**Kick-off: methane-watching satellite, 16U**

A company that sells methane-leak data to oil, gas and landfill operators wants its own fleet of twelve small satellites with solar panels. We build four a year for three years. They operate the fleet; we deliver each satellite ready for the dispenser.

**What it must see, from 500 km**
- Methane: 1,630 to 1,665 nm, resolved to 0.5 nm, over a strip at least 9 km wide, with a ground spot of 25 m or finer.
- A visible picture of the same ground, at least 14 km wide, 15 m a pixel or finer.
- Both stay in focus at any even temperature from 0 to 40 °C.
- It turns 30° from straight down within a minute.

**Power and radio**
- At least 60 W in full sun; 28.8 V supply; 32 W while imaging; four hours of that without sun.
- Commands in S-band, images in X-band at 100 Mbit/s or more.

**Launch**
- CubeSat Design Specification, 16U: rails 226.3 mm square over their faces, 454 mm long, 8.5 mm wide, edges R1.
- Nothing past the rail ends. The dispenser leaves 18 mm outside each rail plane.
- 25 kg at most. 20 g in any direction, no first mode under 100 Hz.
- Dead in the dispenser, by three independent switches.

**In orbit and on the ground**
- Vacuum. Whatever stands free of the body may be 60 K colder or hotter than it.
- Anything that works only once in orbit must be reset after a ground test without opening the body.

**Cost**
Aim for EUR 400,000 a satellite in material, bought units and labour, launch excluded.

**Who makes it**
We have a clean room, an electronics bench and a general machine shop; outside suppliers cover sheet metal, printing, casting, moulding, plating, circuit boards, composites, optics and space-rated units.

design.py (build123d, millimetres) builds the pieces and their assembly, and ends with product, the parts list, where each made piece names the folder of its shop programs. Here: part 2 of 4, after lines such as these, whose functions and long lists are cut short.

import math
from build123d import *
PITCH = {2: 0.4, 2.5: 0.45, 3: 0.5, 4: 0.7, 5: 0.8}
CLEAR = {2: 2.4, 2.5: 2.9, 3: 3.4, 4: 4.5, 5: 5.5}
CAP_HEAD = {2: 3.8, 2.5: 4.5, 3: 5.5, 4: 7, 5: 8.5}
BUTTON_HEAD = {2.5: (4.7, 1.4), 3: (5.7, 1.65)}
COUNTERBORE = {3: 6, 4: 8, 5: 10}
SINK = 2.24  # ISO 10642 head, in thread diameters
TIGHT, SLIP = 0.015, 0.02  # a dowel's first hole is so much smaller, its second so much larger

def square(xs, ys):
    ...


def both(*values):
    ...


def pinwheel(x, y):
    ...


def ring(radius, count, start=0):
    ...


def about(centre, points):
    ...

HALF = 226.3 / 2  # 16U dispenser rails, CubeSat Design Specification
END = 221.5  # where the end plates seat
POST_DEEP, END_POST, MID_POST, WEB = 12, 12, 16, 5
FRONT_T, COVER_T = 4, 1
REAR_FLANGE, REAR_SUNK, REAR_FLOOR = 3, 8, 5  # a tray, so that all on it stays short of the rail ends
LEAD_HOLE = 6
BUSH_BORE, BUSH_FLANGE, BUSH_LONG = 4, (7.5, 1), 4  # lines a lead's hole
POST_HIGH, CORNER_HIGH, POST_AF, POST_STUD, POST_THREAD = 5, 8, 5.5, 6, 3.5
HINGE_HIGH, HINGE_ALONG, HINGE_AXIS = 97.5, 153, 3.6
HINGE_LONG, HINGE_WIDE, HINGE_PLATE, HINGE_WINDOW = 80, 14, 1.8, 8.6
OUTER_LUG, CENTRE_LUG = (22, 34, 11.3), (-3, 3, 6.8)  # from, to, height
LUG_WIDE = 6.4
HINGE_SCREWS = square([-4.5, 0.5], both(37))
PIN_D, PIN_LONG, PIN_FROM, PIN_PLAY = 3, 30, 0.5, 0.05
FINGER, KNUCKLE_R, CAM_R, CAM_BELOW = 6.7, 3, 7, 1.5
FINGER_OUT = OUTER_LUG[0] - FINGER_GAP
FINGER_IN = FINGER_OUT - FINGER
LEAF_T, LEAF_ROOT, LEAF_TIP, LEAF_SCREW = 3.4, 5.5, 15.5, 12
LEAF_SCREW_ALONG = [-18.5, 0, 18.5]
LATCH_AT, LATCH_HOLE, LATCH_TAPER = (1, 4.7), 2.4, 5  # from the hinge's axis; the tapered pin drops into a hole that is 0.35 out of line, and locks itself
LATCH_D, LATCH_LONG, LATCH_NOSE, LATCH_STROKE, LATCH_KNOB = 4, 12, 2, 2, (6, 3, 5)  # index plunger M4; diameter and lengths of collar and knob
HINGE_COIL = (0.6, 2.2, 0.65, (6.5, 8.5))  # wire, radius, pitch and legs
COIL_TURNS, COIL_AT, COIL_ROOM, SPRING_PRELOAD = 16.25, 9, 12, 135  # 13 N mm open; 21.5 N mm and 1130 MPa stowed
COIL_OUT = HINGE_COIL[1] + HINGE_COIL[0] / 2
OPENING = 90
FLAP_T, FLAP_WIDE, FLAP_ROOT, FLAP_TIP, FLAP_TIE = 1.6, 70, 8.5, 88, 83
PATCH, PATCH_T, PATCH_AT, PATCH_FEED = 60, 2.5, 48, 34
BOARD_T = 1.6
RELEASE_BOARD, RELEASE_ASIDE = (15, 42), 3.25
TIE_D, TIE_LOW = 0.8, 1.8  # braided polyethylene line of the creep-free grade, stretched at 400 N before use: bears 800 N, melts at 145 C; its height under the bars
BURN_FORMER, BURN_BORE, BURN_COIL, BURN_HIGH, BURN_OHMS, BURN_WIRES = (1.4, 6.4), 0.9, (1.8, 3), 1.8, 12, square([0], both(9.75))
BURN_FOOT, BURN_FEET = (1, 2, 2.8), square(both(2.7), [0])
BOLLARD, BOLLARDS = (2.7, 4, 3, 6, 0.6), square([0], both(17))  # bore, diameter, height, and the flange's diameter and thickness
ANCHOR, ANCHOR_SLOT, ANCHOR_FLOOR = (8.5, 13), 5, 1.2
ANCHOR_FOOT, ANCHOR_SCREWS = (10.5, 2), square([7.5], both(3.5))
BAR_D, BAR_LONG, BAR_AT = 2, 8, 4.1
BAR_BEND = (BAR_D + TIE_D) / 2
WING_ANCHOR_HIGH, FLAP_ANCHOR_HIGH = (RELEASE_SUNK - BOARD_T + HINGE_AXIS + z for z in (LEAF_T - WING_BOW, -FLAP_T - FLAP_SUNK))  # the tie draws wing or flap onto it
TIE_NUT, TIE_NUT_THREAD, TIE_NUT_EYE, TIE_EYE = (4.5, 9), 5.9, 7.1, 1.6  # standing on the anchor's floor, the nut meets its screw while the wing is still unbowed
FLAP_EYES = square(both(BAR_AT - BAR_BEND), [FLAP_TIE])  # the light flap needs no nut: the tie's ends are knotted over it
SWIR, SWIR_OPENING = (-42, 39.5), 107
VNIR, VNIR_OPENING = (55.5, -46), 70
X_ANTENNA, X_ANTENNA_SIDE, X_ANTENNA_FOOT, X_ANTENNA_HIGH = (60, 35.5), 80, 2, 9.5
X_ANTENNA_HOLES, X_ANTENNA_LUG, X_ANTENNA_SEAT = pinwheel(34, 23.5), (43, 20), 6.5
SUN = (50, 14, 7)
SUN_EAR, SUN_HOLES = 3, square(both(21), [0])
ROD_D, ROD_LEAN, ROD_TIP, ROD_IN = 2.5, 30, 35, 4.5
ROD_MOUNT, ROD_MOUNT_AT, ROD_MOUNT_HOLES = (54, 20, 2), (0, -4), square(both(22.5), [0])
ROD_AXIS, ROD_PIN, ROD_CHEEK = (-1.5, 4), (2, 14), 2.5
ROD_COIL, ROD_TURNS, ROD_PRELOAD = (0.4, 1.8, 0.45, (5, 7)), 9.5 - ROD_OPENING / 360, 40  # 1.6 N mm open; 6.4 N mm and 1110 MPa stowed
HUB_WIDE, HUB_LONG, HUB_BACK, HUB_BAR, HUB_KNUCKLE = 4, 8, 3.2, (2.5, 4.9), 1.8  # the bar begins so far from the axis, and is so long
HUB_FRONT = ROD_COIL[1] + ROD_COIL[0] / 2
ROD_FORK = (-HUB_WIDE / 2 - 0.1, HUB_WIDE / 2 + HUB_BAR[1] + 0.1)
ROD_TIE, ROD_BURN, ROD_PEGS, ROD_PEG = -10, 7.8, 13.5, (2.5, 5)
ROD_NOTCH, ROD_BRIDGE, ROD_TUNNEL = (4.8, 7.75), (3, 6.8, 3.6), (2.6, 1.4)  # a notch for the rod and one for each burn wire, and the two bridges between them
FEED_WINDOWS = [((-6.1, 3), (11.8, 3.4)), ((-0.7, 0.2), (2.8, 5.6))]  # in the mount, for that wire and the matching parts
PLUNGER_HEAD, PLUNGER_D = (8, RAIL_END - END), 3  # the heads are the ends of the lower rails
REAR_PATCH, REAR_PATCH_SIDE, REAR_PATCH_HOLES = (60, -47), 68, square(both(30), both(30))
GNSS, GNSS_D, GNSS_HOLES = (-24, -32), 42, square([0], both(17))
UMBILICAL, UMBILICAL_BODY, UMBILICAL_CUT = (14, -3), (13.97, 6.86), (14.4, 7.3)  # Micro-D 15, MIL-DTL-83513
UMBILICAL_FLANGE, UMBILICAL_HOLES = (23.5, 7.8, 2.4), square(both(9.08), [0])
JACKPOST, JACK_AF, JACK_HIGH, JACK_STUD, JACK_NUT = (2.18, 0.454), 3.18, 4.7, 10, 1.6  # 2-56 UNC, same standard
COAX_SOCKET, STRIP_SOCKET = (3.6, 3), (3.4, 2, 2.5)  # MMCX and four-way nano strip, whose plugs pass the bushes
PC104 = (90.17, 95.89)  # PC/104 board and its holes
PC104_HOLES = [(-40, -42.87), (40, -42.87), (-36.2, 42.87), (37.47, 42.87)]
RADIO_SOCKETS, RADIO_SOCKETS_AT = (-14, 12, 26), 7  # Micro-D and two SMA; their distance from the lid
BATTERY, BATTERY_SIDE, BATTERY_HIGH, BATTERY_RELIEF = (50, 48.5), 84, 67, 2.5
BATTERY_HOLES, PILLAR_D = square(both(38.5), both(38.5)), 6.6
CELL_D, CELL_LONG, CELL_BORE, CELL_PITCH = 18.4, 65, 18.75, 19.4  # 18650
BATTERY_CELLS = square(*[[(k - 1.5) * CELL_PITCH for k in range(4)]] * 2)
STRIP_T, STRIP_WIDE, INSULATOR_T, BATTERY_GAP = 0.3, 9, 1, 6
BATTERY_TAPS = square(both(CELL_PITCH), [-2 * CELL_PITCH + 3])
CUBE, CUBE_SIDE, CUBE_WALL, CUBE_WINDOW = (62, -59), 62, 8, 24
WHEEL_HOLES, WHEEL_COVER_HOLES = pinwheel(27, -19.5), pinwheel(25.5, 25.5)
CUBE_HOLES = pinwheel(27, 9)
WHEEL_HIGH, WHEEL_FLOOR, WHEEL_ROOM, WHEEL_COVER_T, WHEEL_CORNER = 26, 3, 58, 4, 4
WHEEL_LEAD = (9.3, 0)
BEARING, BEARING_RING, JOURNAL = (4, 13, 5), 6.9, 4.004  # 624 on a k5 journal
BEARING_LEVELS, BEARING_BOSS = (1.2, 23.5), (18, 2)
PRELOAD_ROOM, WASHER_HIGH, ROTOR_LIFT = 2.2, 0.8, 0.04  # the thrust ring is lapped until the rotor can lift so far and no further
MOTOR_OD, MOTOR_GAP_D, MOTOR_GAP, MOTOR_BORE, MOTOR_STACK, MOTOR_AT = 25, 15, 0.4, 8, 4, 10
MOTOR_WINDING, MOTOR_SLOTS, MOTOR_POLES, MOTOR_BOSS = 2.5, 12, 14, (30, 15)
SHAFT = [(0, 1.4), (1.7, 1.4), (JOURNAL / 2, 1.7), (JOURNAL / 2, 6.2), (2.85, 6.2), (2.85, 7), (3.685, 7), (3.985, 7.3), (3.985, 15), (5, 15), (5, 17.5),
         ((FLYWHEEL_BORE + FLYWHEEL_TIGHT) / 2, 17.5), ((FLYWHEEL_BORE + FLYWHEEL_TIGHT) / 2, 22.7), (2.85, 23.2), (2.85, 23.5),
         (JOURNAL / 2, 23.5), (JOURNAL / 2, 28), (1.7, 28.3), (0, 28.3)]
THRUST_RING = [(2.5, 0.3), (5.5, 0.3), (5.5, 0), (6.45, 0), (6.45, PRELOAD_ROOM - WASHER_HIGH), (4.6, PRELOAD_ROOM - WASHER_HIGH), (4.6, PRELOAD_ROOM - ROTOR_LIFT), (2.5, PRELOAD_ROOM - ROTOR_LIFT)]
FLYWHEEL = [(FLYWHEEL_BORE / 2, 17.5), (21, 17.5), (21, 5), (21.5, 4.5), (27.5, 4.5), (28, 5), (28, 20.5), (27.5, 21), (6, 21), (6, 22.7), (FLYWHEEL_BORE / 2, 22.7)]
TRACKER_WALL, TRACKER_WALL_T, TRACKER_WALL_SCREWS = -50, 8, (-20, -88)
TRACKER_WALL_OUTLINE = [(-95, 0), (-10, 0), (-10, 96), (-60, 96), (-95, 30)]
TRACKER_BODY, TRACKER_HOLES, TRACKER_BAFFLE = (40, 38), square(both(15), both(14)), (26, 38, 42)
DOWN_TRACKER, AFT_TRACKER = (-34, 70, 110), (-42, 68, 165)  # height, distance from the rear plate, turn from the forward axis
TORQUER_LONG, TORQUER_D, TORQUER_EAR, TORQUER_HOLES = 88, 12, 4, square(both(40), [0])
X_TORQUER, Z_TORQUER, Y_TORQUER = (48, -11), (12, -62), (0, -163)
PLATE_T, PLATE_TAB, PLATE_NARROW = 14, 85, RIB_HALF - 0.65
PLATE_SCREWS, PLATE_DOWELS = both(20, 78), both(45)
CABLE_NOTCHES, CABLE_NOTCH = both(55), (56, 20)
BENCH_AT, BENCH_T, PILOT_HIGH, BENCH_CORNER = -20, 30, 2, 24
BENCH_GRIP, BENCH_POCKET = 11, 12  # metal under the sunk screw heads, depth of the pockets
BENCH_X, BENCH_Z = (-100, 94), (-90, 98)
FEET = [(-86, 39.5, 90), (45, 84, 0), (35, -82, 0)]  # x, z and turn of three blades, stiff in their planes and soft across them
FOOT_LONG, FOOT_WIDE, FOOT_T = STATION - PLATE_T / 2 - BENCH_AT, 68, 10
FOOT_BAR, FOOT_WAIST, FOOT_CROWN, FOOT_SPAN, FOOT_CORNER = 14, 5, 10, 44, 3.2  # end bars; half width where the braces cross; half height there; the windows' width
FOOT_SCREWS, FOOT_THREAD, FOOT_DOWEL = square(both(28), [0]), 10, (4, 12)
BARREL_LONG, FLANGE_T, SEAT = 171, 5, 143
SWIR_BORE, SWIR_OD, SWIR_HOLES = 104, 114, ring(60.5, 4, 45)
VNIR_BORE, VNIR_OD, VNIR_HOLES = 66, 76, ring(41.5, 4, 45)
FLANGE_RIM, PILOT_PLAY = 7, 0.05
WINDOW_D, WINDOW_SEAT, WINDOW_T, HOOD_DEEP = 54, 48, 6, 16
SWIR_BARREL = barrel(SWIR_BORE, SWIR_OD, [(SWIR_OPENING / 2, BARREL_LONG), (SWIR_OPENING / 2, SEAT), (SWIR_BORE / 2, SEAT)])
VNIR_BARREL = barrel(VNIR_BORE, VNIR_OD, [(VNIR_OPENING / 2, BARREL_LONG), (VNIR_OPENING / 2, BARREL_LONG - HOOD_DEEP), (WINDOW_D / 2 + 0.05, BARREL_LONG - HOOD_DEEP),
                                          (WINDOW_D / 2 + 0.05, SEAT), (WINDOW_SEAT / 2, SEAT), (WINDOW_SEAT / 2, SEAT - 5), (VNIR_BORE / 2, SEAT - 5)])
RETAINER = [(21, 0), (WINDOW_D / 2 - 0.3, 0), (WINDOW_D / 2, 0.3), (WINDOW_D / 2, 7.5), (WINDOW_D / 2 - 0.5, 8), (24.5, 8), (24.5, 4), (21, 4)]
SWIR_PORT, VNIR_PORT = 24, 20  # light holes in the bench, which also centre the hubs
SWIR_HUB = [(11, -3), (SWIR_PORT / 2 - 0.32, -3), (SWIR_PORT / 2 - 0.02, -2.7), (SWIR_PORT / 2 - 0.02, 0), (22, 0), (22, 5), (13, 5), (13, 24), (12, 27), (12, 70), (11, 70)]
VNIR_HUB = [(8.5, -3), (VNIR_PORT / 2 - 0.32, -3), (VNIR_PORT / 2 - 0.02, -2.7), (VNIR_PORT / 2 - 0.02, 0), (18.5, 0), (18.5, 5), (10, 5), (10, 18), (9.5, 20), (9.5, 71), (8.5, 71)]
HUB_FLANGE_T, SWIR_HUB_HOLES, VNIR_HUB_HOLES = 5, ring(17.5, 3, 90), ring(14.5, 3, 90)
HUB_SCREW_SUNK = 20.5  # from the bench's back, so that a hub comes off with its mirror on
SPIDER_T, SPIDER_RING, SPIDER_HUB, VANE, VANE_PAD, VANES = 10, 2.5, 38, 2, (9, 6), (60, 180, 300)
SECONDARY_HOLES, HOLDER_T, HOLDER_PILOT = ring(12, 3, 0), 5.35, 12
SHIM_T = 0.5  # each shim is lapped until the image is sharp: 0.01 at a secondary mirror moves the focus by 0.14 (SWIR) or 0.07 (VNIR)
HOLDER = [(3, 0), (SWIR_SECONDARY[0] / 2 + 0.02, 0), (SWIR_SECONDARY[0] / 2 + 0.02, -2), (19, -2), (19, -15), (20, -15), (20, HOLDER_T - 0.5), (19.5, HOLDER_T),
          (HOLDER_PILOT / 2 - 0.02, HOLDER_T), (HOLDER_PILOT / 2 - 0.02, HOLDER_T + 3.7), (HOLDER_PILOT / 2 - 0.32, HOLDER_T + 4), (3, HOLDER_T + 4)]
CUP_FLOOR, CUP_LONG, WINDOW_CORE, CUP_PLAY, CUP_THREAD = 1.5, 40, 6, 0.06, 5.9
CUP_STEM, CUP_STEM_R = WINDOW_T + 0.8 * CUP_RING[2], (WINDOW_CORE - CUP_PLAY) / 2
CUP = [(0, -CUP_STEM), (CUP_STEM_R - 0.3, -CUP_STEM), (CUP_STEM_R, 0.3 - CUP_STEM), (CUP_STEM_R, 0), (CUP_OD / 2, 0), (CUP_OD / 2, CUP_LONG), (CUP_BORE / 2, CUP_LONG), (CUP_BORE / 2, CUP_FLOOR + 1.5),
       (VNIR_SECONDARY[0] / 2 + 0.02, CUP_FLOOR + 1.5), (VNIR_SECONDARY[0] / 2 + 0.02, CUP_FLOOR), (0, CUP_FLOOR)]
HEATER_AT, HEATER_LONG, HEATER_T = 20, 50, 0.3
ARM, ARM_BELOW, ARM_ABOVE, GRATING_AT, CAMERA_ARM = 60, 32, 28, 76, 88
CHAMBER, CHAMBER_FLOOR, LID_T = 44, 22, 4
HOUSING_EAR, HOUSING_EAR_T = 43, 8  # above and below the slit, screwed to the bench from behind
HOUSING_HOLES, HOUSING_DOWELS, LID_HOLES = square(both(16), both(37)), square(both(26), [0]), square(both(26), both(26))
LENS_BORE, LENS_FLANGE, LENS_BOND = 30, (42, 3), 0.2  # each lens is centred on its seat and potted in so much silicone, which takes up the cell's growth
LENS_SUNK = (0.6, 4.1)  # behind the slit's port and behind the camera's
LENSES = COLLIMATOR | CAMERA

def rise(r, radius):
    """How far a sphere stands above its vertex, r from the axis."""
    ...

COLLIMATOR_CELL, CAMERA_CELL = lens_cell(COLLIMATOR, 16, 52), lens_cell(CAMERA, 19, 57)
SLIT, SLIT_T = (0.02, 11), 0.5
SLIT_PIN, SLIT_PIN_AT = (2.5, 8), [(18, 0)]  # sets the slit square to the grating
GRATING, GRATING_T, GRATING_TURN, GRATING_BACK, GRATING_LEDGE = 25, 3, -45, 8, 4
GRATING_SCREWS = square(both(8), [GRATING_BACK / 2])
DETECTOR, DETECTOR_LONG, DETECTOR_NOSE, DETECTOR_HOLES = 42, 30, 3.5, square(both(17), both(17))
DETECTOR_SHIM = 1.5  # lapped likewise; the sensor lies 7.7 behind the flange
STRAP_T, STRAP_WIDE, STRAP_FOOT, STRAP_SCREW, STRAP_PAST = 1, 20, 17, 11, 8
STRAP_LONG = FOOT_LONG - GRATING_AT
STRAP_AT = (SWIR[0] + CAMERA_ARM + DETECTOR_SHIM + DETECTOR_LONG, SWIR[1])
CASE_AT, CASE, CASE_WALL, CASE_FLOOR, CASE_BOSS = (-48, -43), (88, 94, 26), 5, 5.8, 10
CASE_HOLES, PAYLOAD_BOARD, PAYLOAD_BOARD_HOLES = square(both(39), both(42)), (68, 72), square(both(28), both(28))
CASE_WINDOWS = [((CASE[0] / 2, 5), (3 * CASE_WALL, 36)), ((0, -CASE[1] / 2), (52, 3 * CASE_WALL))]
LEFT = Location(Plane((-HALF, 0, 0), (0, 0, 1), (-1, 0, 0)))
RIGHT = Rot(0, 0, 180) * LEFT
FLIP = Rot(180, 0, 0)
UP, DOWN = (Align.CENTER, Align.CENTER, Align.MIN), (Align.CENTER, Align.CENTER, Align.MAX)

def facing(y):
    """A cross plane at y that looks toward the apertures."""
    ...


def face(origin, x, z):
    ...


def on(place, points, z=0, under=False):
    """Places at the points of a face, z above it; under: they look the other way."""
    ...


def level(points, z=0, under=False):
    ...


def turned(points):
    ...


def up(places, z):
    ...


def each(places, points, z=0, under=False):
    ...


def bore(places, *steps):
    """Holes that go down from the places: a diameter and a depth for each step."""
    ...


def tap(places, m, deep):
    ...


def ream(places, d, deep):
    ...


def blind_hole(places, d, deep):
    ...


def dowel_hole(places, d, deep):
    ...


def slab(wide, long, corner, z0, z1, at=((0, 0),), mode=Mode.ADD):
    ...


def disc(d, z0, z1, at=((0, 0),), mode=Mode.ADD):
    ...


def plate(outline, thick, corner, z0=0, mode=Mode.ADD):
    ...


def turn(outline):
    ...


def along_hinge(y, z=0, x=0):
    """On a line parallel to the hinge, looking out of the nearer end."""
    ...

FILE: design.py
def make_hinge_base():
    """Its plate is the stop: the heels of the open leaf land on it. The latch fits either outer lug."""
    near, far, high = OUTER_LUG
    span, (aside, above) = near - CENTRE_LUG[1], LATCH_AT
    with BuildPart() as base:
        slab(HINGE_WIDE, HINGE_LONG, 1.5, 0, HINGE_PLATE)
        slab(HINGE_WINDOW, span, 1.5, 0, HINGE_PLATE, square([0], both(near - span / 2)), Mode.SUBTRACT)
        slab(HINGE_WIDE, COIL_ROOM, 0, HINGE_AXIS - COIL_OUT, HINGE_PLATE, square([0], both(COIL_AT)), Mode.SUBTRACT)  # seats of the springs' legs
        slab(LUG_WIDE, CENTRE_LUG[1] - CENTRE_LUG[0], 0, 0, CENTRE_LUG[2])
        slab(LUG_WIDE + aside, far - near, 0, 0, high, square([aside / 2], both((near + far) / 2)))
        bore([along_hinge(y, HINGE_AXIS) for y in both(far)], (PIN_D - TIGHT, far))
        bore([along_hinge(y, HINGE_AXIS + above, aside) for y in both(far)], (LATCH_D, far - near))
        bore(level(HINGE_SCREWS, HINGE_PLATE), (CLEAR[2.5], HINGE_PLATE))
    return base.part


def make_hinge_leaf():
    """The hinge's axis is y; z runs out along the wing."""
    heel = HINGE_AXIS - HINGE_PLATE
    with BuildPart() as leaf:
        for y in (FINGER_OUT, -FINGER_IN):
            with BuildSketch(Plane.XZ.offset(-y)):
                Circle(CAM_R)  # the latch rides on this cam's side
                with Locations((-CAM_BELOW, -heel)):
                    Rectangle(2 * CAM_R, 2 * CAM_R, align=Align.MIN, mode=Mode.INTERSECT)
                Circle(KNUCKLE_R)
            extrude(amount=FINGER)
        slab(LEAF_T, 2 * FINGER_OUT, 0, LEAF_ROOT, LEAF_TIP, [(LEAF_T / 2, 0)])
        with BuildSketch(Plane.YZ):
            with Locations(*square(both(FINGER_IN - COIL_ROOM / 2), [LEAF_ROOT])):
                RectangleRounded(COIL_ROOM, 10, 1.3)  # seats of the springs' legs
        extrude(amount=COIL_OUT, mode=Mode.SUBTRACT)
        bore([along_hinge(y) for y in both(FINGER_OUT)], (PIN_D + PIN_PLAY, FINGER))
        bore([along_hinge(y, LATCH_AT[1], LATCH_AT[0]) for y in both(FINGER_OUT)], (LATCH_HOLE, FINGER))
        bore([face((LEAF_T, y, LEAF_SCREW), (0, 1, 0), (1, 0, 0)) for y in LEAF_SCREW_ALONG], (2.5, LEAF_T))
    return leaf.part


def torsion_spring(coil, turns):
    """Wound about z; the first leg comes along +y."""
    # The turns are drawn as a plain ring
    wire, radius, pitch, legs = coil
    high = pitch * turns / 2
    with BuildPart() as spring:
        disc(2 * radius + wire, -high - wire / 2, high + wire / 2)
        disc(2 * radius - wire, -high - wire / 2, high + wire / 2, mode=Mode.SUBTRACT)
        for place, long, way in ((Pos(0, 0, -high), legs[0], -1), (Rot(0, 0, 360 * turns) * Pos(0, 0, high), legs[1], 1)):
            with Locations(place * face((radius, 0, 0), (1, 0, 0), (0, way, 0))):
                Cylinder(wire / 2 - 0.005, long, align=UP)
    return spring.part


def make_wing_spring():
    return torsion_spring(HINGE_COIL, COIL_TURNS)


def make_flap_spring():
    return torsion_spring(HINGE_COIL, COIL_TURNS + OPENING / 360)


def make_flap_plate():
    with BuildPart() as flap:
        slab(FLAP_WIDE, FLAP_TIP - FLAP_ROOT, 3, 0, FLAP_T, [(0, (FLAP_TIP + FLAP_ROOT) / 2)])
        for at, d in ((square(LEAF_SCREW_ALONG, [LEAF_SCREW]), CLEAR[2.5]), (FLAP_EYES, TIE_EYE)):
            bore(level(at, FLAP_T), (d, FLAP_T))
        slab(LEAD_HOLE, 18, 2.5, 0, FLAP_T, [(0, PATCH_FEED - 6)], Mode.SUBTRACT)  # way of the feed line
    return flap.part


# ---------------------------------------------------------------- hold-downs
def make_release_board():
    with BuildPart() as board:
        slab(*RELEASE_BOARD, 2, 0, BOARD_T, [(RELEASE_ASIDE, 0)])
        bore(level(ANCHOR_SCREWS + BOLLARDS, BOARD_T), (2.7, BOARD_T))
    return board.part


def anchor_bars(x):
    return [face((x, y, TIE_LOW + BAR_BEND), (0, 1, 0), (-1, 0, 0)) for y in both(BAR_AT)]


def anchor(high):
    """A fork whose cheeks bear the wing or flap, hold the two bars, and keep the nut from turning."""
    (wide, long), (reach, thick) = ANCHOR, ANCHOR_FOOT
    with BuildPart() as fork:
        slab(wide, long, 0, 0, high)
        slab(reach, long, 0, 0, thick, [(reach / 2, 0)])
        slab(ANCHOR_SLOT, long, 0, ANCHOR_FLOOR, high, mode=Mode.SUBTRACT)
        bore(anchor_bars(-wide / 2), (BAR_D - TIGHT, wide))
        bore(level(ANCHOR_SCREWS, thick), (CLEAR[2.5], thick))
    return fork.part


def make_wing_anchor():
    return anchor(WING_ANCHOR_HIGH)


def make_flap_anchor():
    return anchor(FLAP_ANCHOR_HIGH)


def make_tie_nut():
    side, long = TIE_NUT
    with BuildPart() as nut:
        slab(side, side, 0, -long, 0)
        tap([Pos()], 2.5, TIE_NUT_THREAD)
        bore([along_hinge(side / 2, -TIE_NUT_EYE)], (TIE_EYE, side))
    return nut.part


# ---------------------------------------------------------------- beacon
def make_beacon_board():
    with BuildPart() as board:
        slab(*ROD_MOUNT[:2], 4, 0, BOARD_T, [ROD_MOUNT_AT])
        bore(level(ROD_MOUNT_HOLES, BOARD_T), (2.7, BOARD_T))
    return board.part


def make_rod_mount():
    """The hub lies on its plate when stowed, and leans on the edge of its stop when open."""
    (y, z), lean, thick = ROD_AXIS, math.radians(ROD_LEAN), ROD_MOUNT[2]
    front, back = (ROD_MOUNT_AT[1] + edge for edge in both(ROD_MOUNT[1] / 2))
    stop = y + (HUB_BACK + ROD_CHEEK * math.sin(lean)) / math.cos(lean)
    with BuildPart() as mount:
        slab(*ROD_MOUNT[:2], 4, 0, thick, [ROD_MOUNT_AT])
        slab(ROD_NOTCH[0], 2 * ROD_NOTCH[1], 1.5, 0, thick, square([0, *both(ROD_BURN)], [front]), Mode.SUBTRACT)
        slab(*ROD_BRIDGE[:2], 0, 0, ROD_BRIDGE[2], square(both(ROD_BURN / 2), [front + ROD_BRIDGE[1] / 2]))
        slab(2 * ROD_BURN, ROD_TUNNEL[0], 0, 0, ROD_TUNNEL[1], [(0, ROD_TIE)], Mode.SUBTRACT)
        for at, size in FEED_WINDOWS:
            slab(*size, 1.3, 0, thick, [at], Mode.SUBTRACT)
        slab(ROD_CHEEK, 2 * ROD_CHEEK, 0, 0, z + ROD_CHEEK, square((ROD_FORK[0] - ROD_CHEEK / 2, ROD_FORK[1] + ROD_CHEEK / 2), [y]))
        slab(HUB_WIDE, back - stop, 0, 0, z + ROD_CHEEK, [(HUB_WIDE / 2, (back + stop) / 2)])
        disc(ROD_PEG[0], 0, ROD_PEG[1], square(both(ROD_PEGS), [ROD_TIE]))
        bore([face((ROD_FORK[1] + ROD_CHEEK, y, z), (0, 1, 0), (1, 0, 0))], (ROD_PIN[0] - TIGHT, ROD_MOUNT[0] / 2))
        bore(level(ROD_MOUNT_HOLES, thick), (CLEAR[2.5], thick))
    return mount.part


ROD_ASIDE = (HUB_BACK - HUB_FRONT) / 2


def make_rod_hub():
    """Turns about x; the rod stands along z, and the spring presses on the bar."""
    start, long = HUB_BAR
    with BuildPart() as hub:
        with BuildSketch(Plane.YZ):
            Circle(HUB_KNUCKLE)
            Polygon((-HUB_KNUCKLE, 0), (HUB_KNUCKLE, 0), (HUB_BACK, start), (HUB_BACK, HUB_LONG), (-HUB_FRONT, HUB_LONG), (-HUB_FRONT, start), align=None)
        extrude(amount=HUB_WIDE / 2, both=True)
        slab(long, HUB_BACK - HUB_FRONT, 0, start, HUB_LONG, [((HUB_WIDE + long) / 2, (HUB_BACK + HUB_FRONT) / 2)])
        bore([face((HUB_WIDE / 2, 0, 0), (0, 1, 0), (1, 0, 0))], (ROD_PIN[0] + PIN_PLAY, HUB_WIDE))
        blind_hole([Pos(0, ROD_ASIDE, HUB_LONG)], ROD_D + 0.1, ROD_IN)
    return hub.part


def make_rod_spring():
    return torsion_spring(ROD_COIL, ROD_TURNS)


def make_beacon_rod():
    with BuildPart() as rod:
        disc(ROD_D, HUB_LONG - ROD_IN, ROD_TIP)
    return rod.part


# ---------------------------------------------------------------- reaction wheel and bay
def make_wheel_housing():
    with BuildPart() as housing:
        slab(CUBE_SIDE, CUBE_SIDE, WHEEL_CORNER, 0, WHEEL_HIGH)
        disc(WHEEL_ROOM, WHEEL_FLOOR, WHEEL_HIGH, mode=Mode.SUBTRACT)
        disc(MOTOR_BOSS[0], 0, MOTOR_BOSS[1])
        for d, z in ((MOTOR_OD + 0.05, MOTOR_AT), (MOTOR_OD - 2, BEARING_LEVELS[0] + BEARING[2]), (BEARING[1], BEARING_LEVELS[0]), (BEARING[1] - 2, 0)):
            disc(d, z, WHEEL_HIGH, mode=Mode.SUBTRACT)
        bore(level([WHEEL_LEAD], MOTOR_AT), (CLEAR[3], MOTOR_AT))
        bore(level(WHEEL_HOLES, WHEEL_HIGH), (CLEAR[3], WHEEL_HIGH))
        tap(level(WHEEL_COVER_HOLES, WHEEL_HIGH), 2.5, 5.5)
    return housing.part


def make_wheel_cover():
    seat = BEARING_LEVELS[1] - WHEEL_HIGH
    with BuildPart() as cover:
        slab(CUBE_SIDE, CUBE_SIDE, WHEEL_CORNER, 0, WHEEL_COVER_T)
        disc(WHEEL_ROOM - 0.12, -1.5, 0)  # spigot; within its play the cover is centred with the wheel running
        disc(BEARING_BOSS[0], seat, WHEEL_COVER_T + BEARING_BOSS[1])
        bore(level([(0, 0)], seat, True), (BEARING[1] + 0.01, BEARING[2] + PRELOAD_ROOM), (CLEAR[3], WHEEL_COVER_T + BEARING_BOSS[1] - seat))  # sliding seat and vent
        bore(level(WHEEL_HOLES, WHEEL_COVER_T), (CLEAR[3], WHEEL_COVER_T))
        bore(level(WHEEL_COVER_HOLES, WHEEL_COVER_T), (CLEAR[2.5], WHEEL_COVER_T))
    return cover.part


def revolved(outline):
    with BuildPart() as part:
        turn(outline)
    return part.part


def make_wheel_shaft():
    return revolved(SHAFT)


def make_flywheel():
    """It is balanced on its shaft, in two planes, by grinding the rim."""
    return revolved(FLYWHEEL)


def make_thrust_ring():
    """Passes the wave washer's force to the outer ring, and meets the cover when the launch lifts the rotor."""
    return revolved(THRUST_RING)


CUBE_FACES = [face((-CUBE_SIDE / 2, 0, CUBE_SIDE / 2), (0, 1, 0), (-1, 0, 0)), Pos(0, 0, CUBE_SIDE), face((0, CUBE_SIDE / 2, CUBE_SIDE / 2), (0, 0, 1), (0, 1, 0))]


def make_wheel_bracket():
    inside = CUBE_SIDE - 2 * CUBE_WALL
    with BuildPart() as cube:
        slab(CUBE_SIDE, CUBE_SIDE, 0, 0, CUBE_SIDE)
        slab(inside, inside, 9, 0, CUBE_SIDE - CUBE_WALL, mode=Mode.SUBTRACT)
        bore([*CUBE_FACES, face((CUBE_SIDE / 2, 0, CUBE_SIDE / 2), (0, 1, 0), (1, 0, 0))], (CUBE_WINDOW, CUBE_WALL))
        tap([p for side in CUBE_FACES for p in on(side, WHEEL_HOLES)], 3, 6)
        tap(level(CUBE_HOLES, 0, True), 3, 6)
    return cube.part


def tracker_seat(high, far, angle):
    return Pos(high, far) * Rot(0, 0, angle)


def make_tracker_bracket():
    """x is the body's height, y the distance from the rear plate."""
    with BuildPart() as wall:
        plate(TRACKER_WALL_OUTLINE, TRACKER_WALL_T, 2)
        slab(50, 22, 6, 0, TRACKER_WALL_T, [(-52, 27)], Mode.SUBTRACT)
        bore([p for seat in (DOWN_TRACKER, AFT_TRACKER) for p in on(tracker_seat(*seat), TRACKER_HOLES, TRACKER_WALL_T)], (3, TRACKER_WALL_T))
        tap([face((x, 0, TRACKER_WALL_T / 2), (1, 0, 0), (0, -1, 0)) for x in TRACKER_WALL_SCREWS], 4, 8.5)
    return wall.part


def make_battery_block():
    with BuildPart() as block:
        slab(BATTERY_SIDE, BATTERY_SIDE, 3, BATTERY_RELIEF, BATTERY_HIGH - BATTERY_RELIEF)
        disc(CELL_BORE, 0, BATTERY_HIGH, BATTERY_CELLS, Mode.SUBTRACT)
        disc(PILLAR_D, 0, BATTERY_HIGH, BATTERY_HOLES)
        tap(level(BATTERY_HOLES, BATTERY_HIGH) + level(BATTERY_HOLES, 0, True), 3, 8.5)
    return block.part


def make_battery_insulator():
    with BuildPart() as sheet:
        slab(BATTERY_SIDE, BATTERY_SIDE, 3, 0, INSULATOR_T)
        bore(level(BATTERY_HOLES, INSULATOR_T), (CLEAR[3], INSULATOR_T))
        bore(level(BATTERY_TAPS, INSULATOR_T), (LEAD_HOLE, INSULATOR_T))
    return sheet.part


def bus_strip(across, along):
    with BuildPart() as strip:
        slab((across - 1) * CELL_PITCH + STRIP_WIDE, (along - 1) * CELL_PITCH + STRIP_WIDE, 2, 0, STRIP_T)
        if along > 1:
            disc(STRIP_WIDE, 0, STRIP_T, mode=Mode.SUBTRACT)
    return strip.part


def make_series_strip():
    return bus_strip(2, 2)


def make_cross_strip():
    return bus_strip(4, 1)


def make_terminal_strip():
    with BuildPart() as strip:
        add(bus_strip(2, 1))
        slab(STRIP_WIDE, 12, 2, 0, STRIP_T, [(0, -4)])  # solder tab
    return strip.part


def plain_board(size, holes, hole):
    with BuildPart() as board:
        slab(*size, 2, 0, BOARD_T)
        bore(level(holes, BOARD_T), (hole, BOARD_T))
    return board.part


def make_battery_board():
    return plain_board((BATTERY_SIDE, BATTERY_SIDE), BATTERY_HOLES, 3.2)


def make_computer_board():
    return plain_board(PC104, PC104_HOLES, 3.2)


def make_attitude_board():
    return plain_board(PC104, PC104_HOLES, 3.2)


def make_power_board():
    return plain_board(PC104, PC104_HOLES, 3.2)


# ---------------------------------------------------------------- payload
TORQUER_SCREWS = about(X_TORQUER, TORQUER_HOLES) + about(Z_TORQUER, turned(TORQUER_HOLES))
STRAP_HOLE = (STRAP_AT[0] + STRAP_SCREW, STRAP_AT[1])
FOOT_SEATS = [Pos(x, y) * Rot(0, 0, a) for x, y, a in FEET]


def make_payload_plate():
    """The wall between bay and payload; the payload stands on its upper face."""
    tab = HALF - POST_DEEP
    side = [(PLATE_NARROW, -HALF), (PLATE_NARROW, -PLATE_TAB), (tab, -PLATE_TAB), (tab, PLATE_TAB), (PLATE_NARROW, PLATE_TAB), (PLATE_NARROW, HALF)]
    with BuildPart() as wall:
        plate(side + [(-x, -y) for x, y in side], PLATE_T, 2.2)
        slab(CABLE_NOTCH[0], 2 * CABLE_NOTCH[1], 6, 0, PLATE_T, square(CABLE_NOTCHES, both(HALF)), Mode.SUBTRACT)
        slab(84, 40, 8, 0, 7, [(-25, 55)], Mode.SUBTRACT)
        slab(56, 48, 8, 0, 7, [(58, -47), (-48, -43)], Mode.SUBTRACT)
        bore(each(FOOT_SEATS, FOOT_SCREWS, 0, True), (COUNTERBORE[5], 5.5), (CLEAR[5], PLATE_T))
        ream(up(FOOT_SEATS, PLATE_T), FOOT_DOWEL[0] + SLIP, FOOT_DOWEL[1] / 2 + 0.5)
        tap(level(TORQUER_SCREWS, 0, True), 3, 6)
        tap(level(about(CASE_AT, CASE_HOLES) + [STRAP_HOLE], PLATE_T), 3, 6)
        for s in (-1, 1):
            tap([face((s * tab, z, PLATE_T / 2), (0, 1, 0), (s, 0, 0)) for z in PLATE_SCREWS], 4, 9.5)
            dowel_hole([face((s * tab, z, PLATE_T / 2), (0, 1, 0), (s, 0, 0)) for z in PLATE_DOWELS], 4, 6)
    return wall.part


def make_bench_foot():
    """Two end bars and two crossed braces; it stands along y."""
    x, y = FOOT_WIDE / 2, FOOT_LONG / 2 - FOOT_BAR
    side = [(x, -FOOT_LONG / 2), (x, -y), (FOOT_WAIST, 0), (x, y), (x, FOOT_LONG / 2)]
    with BuildPart() as foot:
        with BuildSketch() as outline:
            Polygon(*side, *((-x, -y) for x, y in side), align=None)
            fillet([v for v in outline.vertices() if abs(v.Y) < 0.01], 2 * FOOT_CORNER)
        extrude(amount=FOOT_T / 2, both=True)
        for s in (-1, 1):
            plate([(0, s * FOOT_CROWN), (s * FOOT_SPAN / 2, s * y), (-s * FOOT_SPAN / 2, s * y)], FOOT_T, FOOT_CORNER, -FOOT_T / 2, Mode.SUBTRACT)
            end = along_hinge(s * FOOT_LONG / 2)
            tap(on(end, FOOT_SCREWS), 5, FOOT_THREAD)
            dowel_hole([end], FOOT_DOWEL[0], FOOT_DOWEL[1] / 2)
    return foot.part


def make_optical_bench():
    top = BENCH_T + PILOT_HIGH
    with BuildPart() as bench:
        slab(BENCH_X[1] - BENCH_X[0], BENCH_Z[1] - BENCH_Z[0], BENCH_CORNER, 0, BENCH_T, [(sum(BENCH_X) / 2, sum(BENCH_Z) / 2)])
        for centre, seat, port, flange, hub in ((SWIR, SWIR_BORE, SWIR_PORT, SWIR_HOLES, SWIR_HUB_HOLES), (VNIR, VNIR_BORE, VNIR_PORT, VNIR_HOLES, VNIR_HUB_HOLES)):
            disc(seat - PILOT_PLAY, 0, top, [centre])
            disc(port, 0, top, [centre], Mode.SUBTRACT)
            tap(level(about(centre, flange), BENCH_T), 3, 8)
            bore(level(about(centre, hub), 0, True), (COUNTERBORE[3], HUB_SCREW_SUNK), (CLEAR[3], top))
        slab(62, 50, 8, BENCH_T - BENCH_POCKET, BENCH_T, [(-52, -52)], Mode.SUBTRACT)
        slab(52, 48, 8, BENCH_T - BENCH_POCKET, BENCH_T, [(57, 36)], Mode.SUBTRACT)
        tap(level(about(SWIR, HOUSING_HOLES), 0, True), 4, 9.5)
        bore(each(FOOT_SEATS, FOOT_SCREWS, top), (COUNTERBORE[5] + 6, PILOT_HIGH), (COUNTERBORE[5], top - BENCH_GRIP), (CLEAR[5], top))
        ream(each(FOOT_SEATS, [(0, 0)], 0, True), FOOT_DOWEL[0] + SLIP, FOOT_DOWEL[1] / 2 + 0.5)
        ream(level(about(SWIR, HOUSING_DOWELS), 0, True), 3 + SLIP, 5.5)
        tap(level(about(VNIR, DETECTOR_HOLES), 0, True), 3, 6)
    return bench.part


def radial(radius, z):
    return [Rot(0, 0, a) * face((radius, 0, z), (0, 1, 0), (1, 0, 0)) for a in VANES]


def make_swir_barrel():
    with BuildPart() as tube:
        turn(SWIR_BARREL)
        bore(level(SWIR_HOLES, FLANGE_T), (CLEAR[3], FLANGE_T))
        bore(radial(SWIR_OD / 2, SEAT + SPIDER_T / 2), (CLEAR[2.5], 5))
    return tube.part


def make_vnir_barrel():
    with BuildPart() as tube:
        turn(VNIR_BARREL)
        bore(level(VNIR_HOLES, FLANGE_T), (CLEAR[3], FLANGE_T))
    return tube.part


def mirror_hub(outline, holes):
    with BuildPart() as hub:
        turn(outline)
        bore(level(holes, HUB_FLANGE_T), (3, HUB_FLANGE_T))
    return hub.part


def make_swir_hub():
    return mirror_hub(SWIR_HUB, SWIR_HUB_HOLES)


def make_vnir_hub():
    return mirror_hub(VNIR_HUB, VNIR_HUB_HOLES)


def make_spider():
    outside = (SWIR_OPENING - PILOT_PLAY) / 2
    with BuildPart() as spider:
        with BuildSketch(mode=Mode.PRIVATE) as openings:
            Circle(outside - SPIDER_RING)
            Circle(SPIDER_HUB / 2, mode=Mode.SUBTRACT)
            with PolarLocations(0, len(VANES), VANES[0]):
                Rectangle(outside, VANE, align=(Align.MIN, Align.CENTER), mode=Mode.SUBTRACT)
            with PolarLocations(outside, len(VANES), VANES[0]):
                SlotOverall(2 * VANE_PAD[0] + 2, VANE_PAD[1], mode=Mode.SUBTRACT)
            fillet([v for v in openings.vertices() if not outside - VANE_PAD[0] + 1 < math.hypot(v.X, v.Y) < outside - SPIDER_RING - 1], 2.2)
        disc(2 * outside, 0, SPIDER_T)
        extrude(openings.sketch, amount=SPIDER_T, mode=Mode.SUBTRACT)
        bore(level(SECONDARY_HOLES, SPIDER_T), (CLEAR[3], SPIDER_T))
        bore([Pos(0, 0, SPIDER_T)], (HOLDER_PILOT, SPIDER_T))
        tap(radial(outside, SPIDER_T / 2), 2.5, 5.5)
    return spider.part


def make_secondary_holder():
    with BuildPart() as holder:
        turn(HOLDER)
        bore(level(SECONDARY_HOLES, HOLDER_T), (3, HOLDER_T))
    return holder.part

def make_secondary_cup():
    with BuildPart() as cup:
        turn(CUP)
        tap(level([(0, 0)], -CUP_STEM, True), 2.5, CUP_THREAD)
    return cup.part


def make_swir_shim():
    with BuildPart() as shim:
        disc(SPIDER_HUB, 0, SHIM_T)
        bore(level([(0, 0)], SHIM_T), (HOLDER_PILOT + 0.4, SHIM_T))
        bore(level(SECONDARY_HOLES, SHIM_T), (CLEAR[3], SHIM_T))
    return shim.part


def make_vnir_shim():
    with BuildPart() as shim:
        disc(WINDOW_D - 0.3, 0, SHIM_T)
        disc(WINDOW_SEAT, 0, SHIM_T, mode=Mode.SUBTRACT)
    return shim.part


def make_detector_shim():
    with BuildPart() as shim:
        slab(DETECTOR, DETECTOR, 3, 0, DETECTOR_SHIM)
        for at, d in (([(0, 0)], VNIR_PORT + 1), (DETECTOR_HOLES, CLEAR[3])):
            bore(level(at, DETECTOR_SHIM), (d, DETECTOR_SHIM))
    return shim.part


def make_window_ring():
    return revolved(RETAINER)


def make_collimator_cell():
    with BuildPart() as cell:
        turn(COLLIMATOR_CELL)
        bore(level(SLIT_PIN_AT, LENS_FLANGE[1]), (SLIT_PIN[0] + 0.1, LENS_FLANGE[1]))
    return cell.part


def make_camera_cell():
    return revolved(CAMERA_CELL)


SLIT_PORT = face((0, 0, 0), (1, 0, 0), (0, -1, 0))
CAMERA_PORT = face((CAMERA_ARM, GRATING_AT, 0), (0, 1, 0), (1, 0, 0))
GRATING_SEAT = Pos(0, GRATING_AT) * Rot(0, 0, GRATING_TURN)


def make_spectrometer_housing():
    """The light comes in along y, passes through the grating and leaves along x."""
    h, far = ARM / 2, GRATING_AT + ARM / 2
    with BuildPart() as housing:
        with BuildSketch(Plane.XY.offset(-ARM_BELOW)) as outline:
            Polygon((-h, 0), (h, 0), (h, far - ARM), (CAMERA_ARM, far - ARM), (CAMERA_ARM, far), (-h, far), align=None)
            fillet(outline.vertices().sort_by_distance((h, far - ARM, 0))[0], 11)
        extrude(amount=ARM_BELOW + ARM_ABOVE)
        slab(ARM, HOUSING_EAR_T, 0, -HOUSING_EAR, HOUSING_EAR, [(0, HOUSING_EAR_T / 2)])
        slab(CHAMBER, CHAMBER, 7, -CHAMBER_FLOOR, ARM_ABOVE, [(0, GRATING_AT)], Mode.SUBTRACT)
        for z0, z1 in ((ARM_ABOVE - 8, ARM_ABOVE), (-ARM_BELOW, 10 - ARM_BELOW)):
            slab(34, 38, 7, z0, z1, [(0, 32), (CAMERA_ARM - 28, GRATING_AT)], Mode.SUBTRACT)
        for port, far, sunk in zip((SLIT_PORT, CAMERA_PORT), (GRATING_AT, CAMERA_ARM), LENS_SUNK):
            bore([port], (LENS_FLANGE[0], LENS_FLANGE[1] + sunk), (LENS_BORE, far - CHAMBER / 2))
        bore(on(SLIT_PORT, HOUSING_HOLES), (CLEAR[4], HOUSING_EAR_T))
        ream(on(SLIT_PORT, HOUSING_DOWELS), 3 - TIGHT, 5)
        ream(on(SLIT_PORT, SLIT_PIN_AT, -LENS_SUNK[0] - LENS_FLANGE[1]), SLIT_PIN[0] - TIGHT, SLIT_PIN[1] - LENS_FLANGE[1] - SLIT_T)
        tap(on(CAMERA_PORT, DETECTOR_HOLES) + level(about((0, GRATING_AT), LID_HOLES), ARM_ABOVE), 3, 7)
        bore(on(GRATING_SEAT, GRATING_SCREWS, -ARM_BELOW, True), (COUNTERBORE[3], 4), (CLEAR[3], ARM_BELOW - CHAMBER_FLOOR))
    return housing.part


def make_spectrometer_lid():
    with BuildPart() as lid:
        slab(ARM, ARM, 2, 0, LID_T)
        bore(level(LID_HOLES, LID_T), (CLEAR[3], LID_T))
    return lid.part


def make_grating_mount():
    """Its ledge stays under the beam; the play of its screws lets it be turned by a degree."""
    with BuildPart() as mount:
        slab(GRATING + 1, GRATING_T + GRATING_BACK, 0, -CHAMBER_FLOOR, -GRATING / 2, [(0, GRATING_BACK / 2)])
        slab(GRATING + 1, GRATING_BACK, 0, -CHAMBER_FLOOR, GRATING_LEDGE - GRATING / 2, [(0, (GRATING_T + GRATING_BACK) / 2)])
        tap(level(GRATING_SCREWS, -CHAMBER_FLOOR, True), 3, 7)
    return mount.part


def make_thermal_strap():
    """Leads the detector's heat to the payload plate, on which its foot lies."""
    with BuildPart() as strap:
        with BuildSketch(Plane.XZ) as section:
            Polygon((0, 0), (STRAP_FOOT, 0), (STRAP_FOOT, STRAP_T), (STRAP_T, STRAP_T), (STRAP_T, STRAP_LONG + STRAP_PAST), (0, STRAP_LONG + STRAP_PAST), align=None)
            fillet(section.vertices().sort_by_distance((STRAP_T, STRAP_T, 0))[0], STRAP_T)
            fillet(section.vertices().sort_by_distance((0, 0, 0))[0], 2 * STRAP_T)
        extrude(amount=STRAP_WIDE / 2, both=True)
        bore([Pos(STRAP_SCREW, 0, STRAP_T), face((STRAP_T, 0, STRAP_LONG), (0, 1, 0), (1, 0, 0))], (CLEAR[3] + 0.4, STRAP_T))
    return strap.part


def make_payload_case():
    wide, long, high = CASE
    with BuildPart() as case:
        slab(wide, long, 5, 0, high)
        with BuildSketch(Plane.XY.offset(CASE_FLOOR)) as room:
            Rectangle(wide - 2 * CASE_WALL, long - 2 * CASE_WALL)
            with Locations(*CASE_HOLES):
                Circle(CASE_WALL, mode=Mode.SUBTRACT)
            fillet(room.vertices(), 3.5)
        extrude(amount=high, mode=Mode.SUBTRACT)
        disc(6, 0, CASE_BOSS, PAYLOAD_BOARD_HOLES)
        for at, size in CASE_WINDOWS:  # ways of the leads
            slab(*size, 0, CASE_BOSS, high, [at], Mode.SUBTRACT)
        bore(level(CASE_HOLES, high), (CLEAR[3], high))
        tap(level(PAYLOAD_BOARD_HOLES, CASE_BOSS), 2.5, 5.5)
    return case.part


def make_payload_lid():
    with BuildPart() as lid:
        slab(*CASE[:2], 5, 0, LID_T)
        bore(level(CASE_HOLES, LID_T), (CLEAR[3], LID_T))
    return lid.part


def make_payload_board():
    return plain_board(PAYLOAD_BOARD, PAYLOAD_BOARD_HOLES, 2.7)


# ---------------------------------------------------------------- bought parts
def hexagon(af, z0, z1, mode=Mode.ADD):
    with BuildSketch(Plane.XY.offset(z0), mode=Mode.PRIVATE) as outline:
        RegularPolygon(af / 2, 6, major_radius=False)
    extrude(outline.sketch, amount=z1 - z0, mode=mode)


def shank(m, long):
    return [(0, -long), (0.38 * m, -long), (m / 2, 0.12 * m - long)]


def make_cap_screw(m, long):
    r = CAP_HEAD[m] / 2
    with BuildPart() as screw:
        turn([*shank(m, long), (m / 2, 0), (r, 0), (r, 0.9 * m), (r - 0.1 * m, m), (0, m)])
        hexagon(0.8 * m, 0.45 * m, m, Mode.SUBTRACT)
    return screw.part


def make_button_screw(m, long):
    r, high = BUTTON_HEAD[m][0] / 2, BUTTON_HEAD[m][1]
    with BuildPart() as screw:
        turn([*shank(m, long), (m / 2, 0), (r, 0), (r, 0.15 * high), (0.8 * r, 0.6 * high), (0.45 * r, high), (0, high)])
        hexagon(0.6 * m, 0.4 * high, high, Mode.SUBTRACT)
    return screw.part


def make_countersunk_screw(m, long):
    with BuildPart() as screw:
        turn([*shank(m, long), (m / 2, (1 - SINK) * m / 2), (SINK * m / 2, 0), (0, 0)])
        hexagon(0.65 * m, -0.44 * m, 0, Mode.SUBTRACT)
    return screw.part


def make_set_screw(m, long):
    with BuildPart() as screw:
        turn([*shank(m, long), (m / 2, 0), (0, 0)])
        hexagon(m / 2, -m / 2, 0, Mode.SUBTRACT)
    return screw.part


def make_rod(m, long):
    return revolved([*shank(m, long), (m / 2, 0), (0, 0)])


def make_dowel(d, long):
    return revolved([(0, 0), (0.4 * d, 0), (d / 2, 0.1 * d), (d / 2, long - 0.1 * d), (0.4 * d, long), (0, long)])


def make_sleeve(bore_d, d, high):
    return revolved([(bore_d / 2, 0), (d / 2, 0), (d / 2, high), (bore_d / 2, high)])


def make_bush(long):
    """Its flange stands on z = 0."""
    r, (flange, thick) = LEAD_HOLE / 2 - 0.025, BUSH_FLANGE
    with BuildPart() as bush:
        turn([(BUSH_BORE / 2, -long), (r, -long), (r, 0), (flange / 2, 0), (flange / 2, thick), (BUSH_BORE / 2, thick)])
        fillet(bush.edges().filter_by(GeomType.CIRCLE).group_by(SortBy.RADIUS)[0], 0.4)
    return bush.part


def make_nut(af, m, high):
    with BuildPart() as nut:
        hexagon(af, 0, high)
        disc(m, 0, high, mode=Mode.SUBTRACT)
    return nut.part


def make_post(high):
    undercut = 1.5 * PITCH[3]
    with BuildPart() as post:
        disc(1.18 * POST_AF, 0, high)
        chamfer(post.edges().filter_by(GeomType.CIRCLE), 0.08 * POST_AF)
        with BuildSketch():
            RegularPolygon(POST_AF / 2, 6, major_radius=False, rotation=30)
        extrude(amount=high, mode=Mode.INTERSECT)
        disc(3, high - POST_THREAD, high, mode=Mode.SUBTRACT)
        disc(3 - 1.3 * PITCH[3], -undercut, 0)
        disc(3, -POST_STUD, -undercut)
        chamfer(post.edges().group_by(Axis.Z)[0], 0.6 * PITCH[3])
    return post.part


def make_latch_body():
    d, collar, _ = LATCH_KNOB
    with BuildPart() as body:
        disc(LATCH_D, -LATCH_LONG, 0)
        chamfer(body.edges().group_by(Axis.Z)[-1], 0.1 * LATCH_D)
        disc(d, -LATCH_LONG - collar, -LATCH_LONG)
        slab(d - 1, d, 0, -LATCH_LONG - collar, 0, mode=Mode.INTERSECT)  # spanner flats
        disc(LATCH_NOSE + 0.04, -LATCH_LONG - collar, 0, mode=Mode.SUBTRACT)
    return body.part


def make_latch_pin():
    """Pulled and given a quarter turn, its knob parks it."""
    d, collar, knob = LATCH_KNOB
    with BuildPart() as pin:
        disc(LATCH_NOSE, -LATCH_LONG - collar, 0)
        Cone(LATCH_NOSE / 2, LATCH_NOSE / 2 - LATCH_STROKE * math.tan(math.radians(LATCH_TAPER)), LATCH_STROKE, align=UP)
        disc(d, -LATCH_LONG - collar - knob, -LATCH_LONG - collar)
        chamfer([pin.edges().filter_by(GeomType.CIRCLE).sort_by(Axis.Z)[k] for k in (0, -1)], 0.15)
    return pin.part


def make_plunger(stroke):
    with BuildPart() as pin:
        disc(PLUNGER_D, -PLUNGER_HEAD[1], stroke)
        fillet(pin.edges().sort_by(Axis.Z)[-1], 0.4 * PLUNGER_D)
    return pin.part


def make_plunger_body(long):
    d, high = PLUNGER_HEAD
    with BuildPart() as body:
        turn([*shank(5, long), (2.5, 0), (d / 2, 0), (d / 2, high - 0.3), (d / 2 - 0.3, high), (0, high)])
        slab(d - 1, d, 0, -long, high, mode=Mode.INTERSECT)  # spanner flats
        disc(PLUNGER_D + 0.1, 1.5 - long, high, mode=Mode.SUBTRACT)
    return body.part


def make_bollard():
    hole, d, high, flange, thick = BOLLARD
    return revolved([(hole / 2, 0), (d / 2, 0), (d / 2, high - thick), (flange / 2, high - thick), (flange / 2, high), (hole / 2, high)])


def make_jackpost():
    with BuildPart() as post:
        hexagon(JACK_AF, 0, JACK_HIGH)
        disc(JACKPOST[0], -JACK_STUD, 0)
        disc(JACKPOST[0], 1, JACK_HIGH, mode=Mode.SUBTRACT)
    return post.part


def make_burn_wire():
    """A coil on a thin ceramic tube, which lies along x on its two end caps."""
    # The turns are drawn as a plain ring
    with BuildPart() as wire:
        with Locations((0, 0, BURN_HIGH)):
            for d, long in (BURN_FORMER, BURN_COIL):
                Cylinder(d / 2, long, rotation=(0, 90, 0))
        slab(*BURN_FOOT[:2], 0, 0, BURN_FOOT[2], BURN_FEET)
        with Locations((0, 0, BURN_HIGH)):
            Cylinder(BURN_BORE / 2, BURN_FORMER[1], rotation=(0, 90, 0), mode=Mode.SUBTRACT)
    return wire.part


def make_sun_sensor():
    long, wide, high = SUN
    with BuildPart() as sensor:
        with BuildSketch() as foot:
            Rectangle(long, wide)
            chamfer(foot.vertices(), 4)
        extrude(amount=SUN_EAR)
        slab(34, wide, 2, 0, high)
        slab(7, 7, 1, high - 1, high, square(both(9), [0]), Mode.SUBTRACT)  # the two apertures
        slab(5, wide, 0, high - 1.5, high, mode=Mode.SUBTRACT)
        bore(level(SUN_HOLES, SUN_EAR), (CLEAR[2.5], SUN_EAR))
        with Locations(FLIP, along_hinge(-wide / 2, SUN_EAR)):  # a socket underneath and one in the side
            Box(*STRIP_SOCKET, align=DOWN, mode=Mode.SUBTRACT)
    return sensor.part


def make_x_antenna():
    with BuildPart() as antenna:
        slab(X_ANTENNA_SIDE, X_ANTENNA_SIDE, 2, X_ANTENNA_FOOT, X_ANTENNA_HIGH)
        chamfer(antenna.edges().group_by(Axis.Z)[-1], 0.8)
        disc(8, 0, X_ANTENNA_FOOT, X_ANTENNA_HOLES)
        disc(30, 0, X_ANTENNA_FOOT)
        slab(8, 8, 2, X_ANTENNA_FOOT, X_ANTENNA_HIGH - 3.5, pinwheel(*X_ANTENNA_LUG))  # lugs that hold the radome, with their screws
        disc(3.8, X_ANTENNA_FOOT, X_ANTENNA_HIGH - 1.5, pinwheel(X_ANTENNA_LUG[0] + 0.5, X_ANTENNA_LUG[1]))
        bore(level(X_ANTENNA_HOLES, X_ANTENNA_HIGH), (COUNTERBORE[3], X_ANTENNA_HIGH - X_ANTENNA_SEAT), (CLEAR[3], X_ANTENNA_HIGH))
        bore(level(ring(5.5, 8), X_ANTENNA_HIGH), (1.5, 0.5))  # vents
        bore([FLIP], COAX_SOCKET)
    return antenna.part


def make_flap_patch():
    with BuildPart() as patch:
        slab(PATCH, PATCH, 3, 0, PATCH_T)
    return patch.part


def make_rear_patch():
    with BuildPart() as patch:
        slab(REAR_PATCH_SIDE, REAR_PATCH_SIDE, 3, 0, 2)
        disc(REAR_PATCH_SIDE - 4, 0, 6)
        bore(level(REAR_PATCH_HOLES, 2), (CLEAR[2.5], 2))
        bore([FLIP], COAX_SOCKET)
    return patch.part


def make_gnss_antenna():
    with BuildPart() as antenna:
        turn([(0, 0), (GNSS_D / 2, 0), (GNSS_D / 2, 2), (14, 2), (14, 6), (11, 9), (0, 9)])
        bore(level(GNSS_HOLES, 2), (CLEAR[2.5], 2))
        bore([FLIP], COAX_SOCKET)
    return antenna.part


def make_umbilical():
    long, wide, thick = UMBILICAL_FLANGE
    with BuildPart() as socket:
        slab(long, wide, 1, 0, thick)
        slab(*UMBILICAL_BODY, 1.2, -7, 0)
        slab(UMBILICAL_BODY[0], UMBILICAL_BODY[1] - 0.5, 2, 0, thick + JACK_HIGH)
        slab(12.3, 4.7, 1.5, thick, thick + JACK_HIGH, mode=Mode.SUBTRACT)
        bore(level(UMBILICAL_HOLES, thick), (2.3, thick))
    return socket.part


def make_radio(high):
    with BuildPart() as radio:
        slab(*PC104, 3, 0, high)
        bore(level(PC104_HOLES, high), (3.3, high))
        with Locations((0, PC104[1] / 2, high - RADIO_SOCKETS_AT)):
            with Locations((RADIO_SOCKETS[0], 0)):
                Box(24, 8, 8)
            with Locations(*square(RADIO_SOCKETS[1:], [0])):
                Cylinder(3.2, 8, rotation=(90, 0, 0))
    return radio.part


def make_star_tracker():
    """Seats on z = 0 and looks along y."""
    side, long = TRACKER_BODY
    neck, mouth, reach = TRACKER_BAFFLE
    with BuildPart() as tracker:
        slab(side, long, 2, 0, side)
        slab(4, 14, 1, side / 2 - 3, side / 2 + 3, [(side / 2, 0)])  # Nano-D socket
        with Locations(face((0, long / 2, side / 2), (1, 0, 0), (0, 1, 0))):
            Cone(neck / 2, mouth / 2, reach, align=UP)
            with Locations((0, 0, 8)):
                Cone(neck / 2 - 4, mouth / 2 - 1.5, reach - 8, align=UP, mode=Mode.SUBTRACT)
        bore(level(TRACKER_HOLES, side), (CLEAR[3], side))
    return tracker.part


def make_torquer():
    with BuildPart() as rod:
        slab(16, TORQUER_D, 1, 0, TORQUER_EAR, square(both(TORQUER_LONG / 2 - 8), [0]))
        slab(6, TORQUER_D + 1, 1, 0, TORQUER_D + 1, square(both(TORQUER_LONG / 2 - 12), [0]))
        with Locations((0, 0, TORQUER_D / 2 + 0.5)):
            Cylinder(TORQUER_D / 2, TORQUER_LONG - 24, rotation=(0, 90, 0))
        slab(6, 4, 0.5, TORQUER_D - 5, TORQUER_D - 1, [(TORQUER_LONG / 2 - 12, -TORQUER_D / 2 - 1)])  # two-way socket
        bore(level(TORQUER_HOLES, TORQUER_EAR), (CLEAR[3], TORQUER_EAR))
    return rod.part


def make_battery_cell():
    r = CELL_D / 2
    return revolved([(0, 0), (r - 0.4, 0), (r, 0.5), (r, CELL_LONG - 1.7), (r - 0.4, CELL_LONG - 1.2), (3.3, CELL_LONG - 1.2), (3.3, CELL_LONG), (0, CELL_LONG)])


def make_battery_heater():
    with BuildPart() as foil:
        slab(70, 50, 2, 0, HEATER_T)
    return foil.part


def make_barrel_heater(d):
    with BuildPart() as foil:
        add(make_sleeve(d, d + 2 * HEATER_T, HEATER_LONG))
        slab(d, 8, 0, 0, HEATER_LONG, [(-d / 2, 0)], Mode.SUBTRACT)
    return foil.part


def make_stator():
    """Laminations, end windings and the ring with the Hall sensors."""
    with BuildPart() as stator:
        disc(MOTOR_OD, 0, MOTOR_STACK)
        disc(MOTOR_OD - 3, -MOTOR_WINDING - 1, MOTOR_STACK + MOTOR_WINDING)
        disc(MOTOR_GAP_D, -MOTOR_WINDING - 1, MOTOR_STACK + MOTOR_WINDING, mode=Mode.SUBTRACT)
        with Locations((0, 0, MOTOR_STACK), (0, 0, -MOTOR_WINDING)):
            with PolarLocations(MOTOR_GAP_D / 2, MOTOR_SLOTS):
                Box(8, 0.6, MOTOR_WINDING, align=UP, mode=Mode.SUBTRACT)
    return stator.part


def make_rotor():
    d = MOTOR_GAP_D - 2 * MOTOR_GAP
    with BuildPart() as rotor:
        disc(d, -1, MOTOR_STACK + 1)
        disc(MOTOR_BORE, -1, MOTOR_STACK + 1, mode=Mode.SUBTRACT)
        with Locations((0, 0, -1)):
            with PolarLocations(d / 2, MOTOR_POLES):
                Box(3, 0.4, MOTOR_STACK + 2, align=UP, mode=Mode.SUBTRACT)
    return rotor.part


def make_mirror(d, hole, thick, radius):
    """Stands on z = 0; a radius above 0 is hollow."""
    # The mirrors' Ritchey-Chretien hyperboloids are drawn as spheres
    with BuildPart() as mirror:
        with BuildSketch(Plane.XZ):
            with BuildLine():
                top = ThreePointArc(*[(r, thick + rise(r, radius)) for r in (hole / 2, (hole + d) / 4, d / 2)])
                Polyline(top @ 0, (hole / 2, 0), (d / 2, 0), top @ 1)
            make_face()
        revolve(axis=Axis.Z)
    return mirror.part


def make_lens(name):
    """Its back's vertex is the origin; a hollow face has a flat rim."""
    d, thick, front, back, hollow, _ = LENSES[name]
    with BuildPart() as lens:
        with BuildSketch(Plane.XZ):
            with BuildLine():
                arcs = [ThreePointArc(*[(r, z + way * rise(r, radius)) for r in (0, wide / 4, wide / 2)])
                        for z, way, radius in ((thick, 1, front), (0, -1, back)) for wide in [hollow if radius > 0 else d]]
                rim = [arcs[0] @ 1, *(Vector(d / 2, (arc @ 1).Y) for arc in arcs), arcs[1] @ 1]
                Polyline(*[p for k, p in enumerate(rim) if not k or (p - rim[k - 1]).length > 0.001])
                Line(arcs[0] @ 0, arcs[1] @ 0)
            make_face()
        revolve(axis=Axis.Z)
    return lens.part


def make_disc(d, thick):
    with BuildPart() as part:
        disc(d, 0, thick)
    return part.part


def make_slit():
    with BuildPart() as foil:
        disc(LENS_FLANGE[0] - 0.04, 0, SLIT_T)
        slab(10 * SLIT[0], SLIT[1], 0, 0, SLIT_T, mode=Mode.SUBTRACT)  # drawn ten times as wide
        bore(level(SLIT_PIN_AT, SLIT_T), (SLIT_PIN[0] + SLIP, SLIT_T))
    return foil.part


def make_grating():
    with BuildPart() as grating:
        slab(GRATING, GRATING_T, 0, -GRATING / 2, GRATING / 2)
    return grating.part


def make_square(side, thick):
    with BuildPart() as part:
        slab(side, side, 1, 0, thick)
    return part.part


def make_detector():
    with BuildPart() as camera:
        slab(DETECTOR, DETECTOR, 3, 0, DETECTOR_LONG)
        disc(VNIR_PORT - 0.05, -DETECTOR_NOSE, 0)
        slab(20, 8, 1, 14, 22, [(0, DETECTOR / 2)])  # Micro-D socket
        bore(level(DETECTOR_HOLES, DETECTOR_LONG), (CLEAR[3], DETECTOR_LONG))
        bore([Pos(0, 0, DETECTOR_LONG)], (3, 7))
    return camera.part


# ---------------------------------------------------------------- where everything sits
SIDES = [LEFT, RIGHT]
FRONT, REAR = facing(-END - FRONT_T), facing(END + REAR_FLANGE)
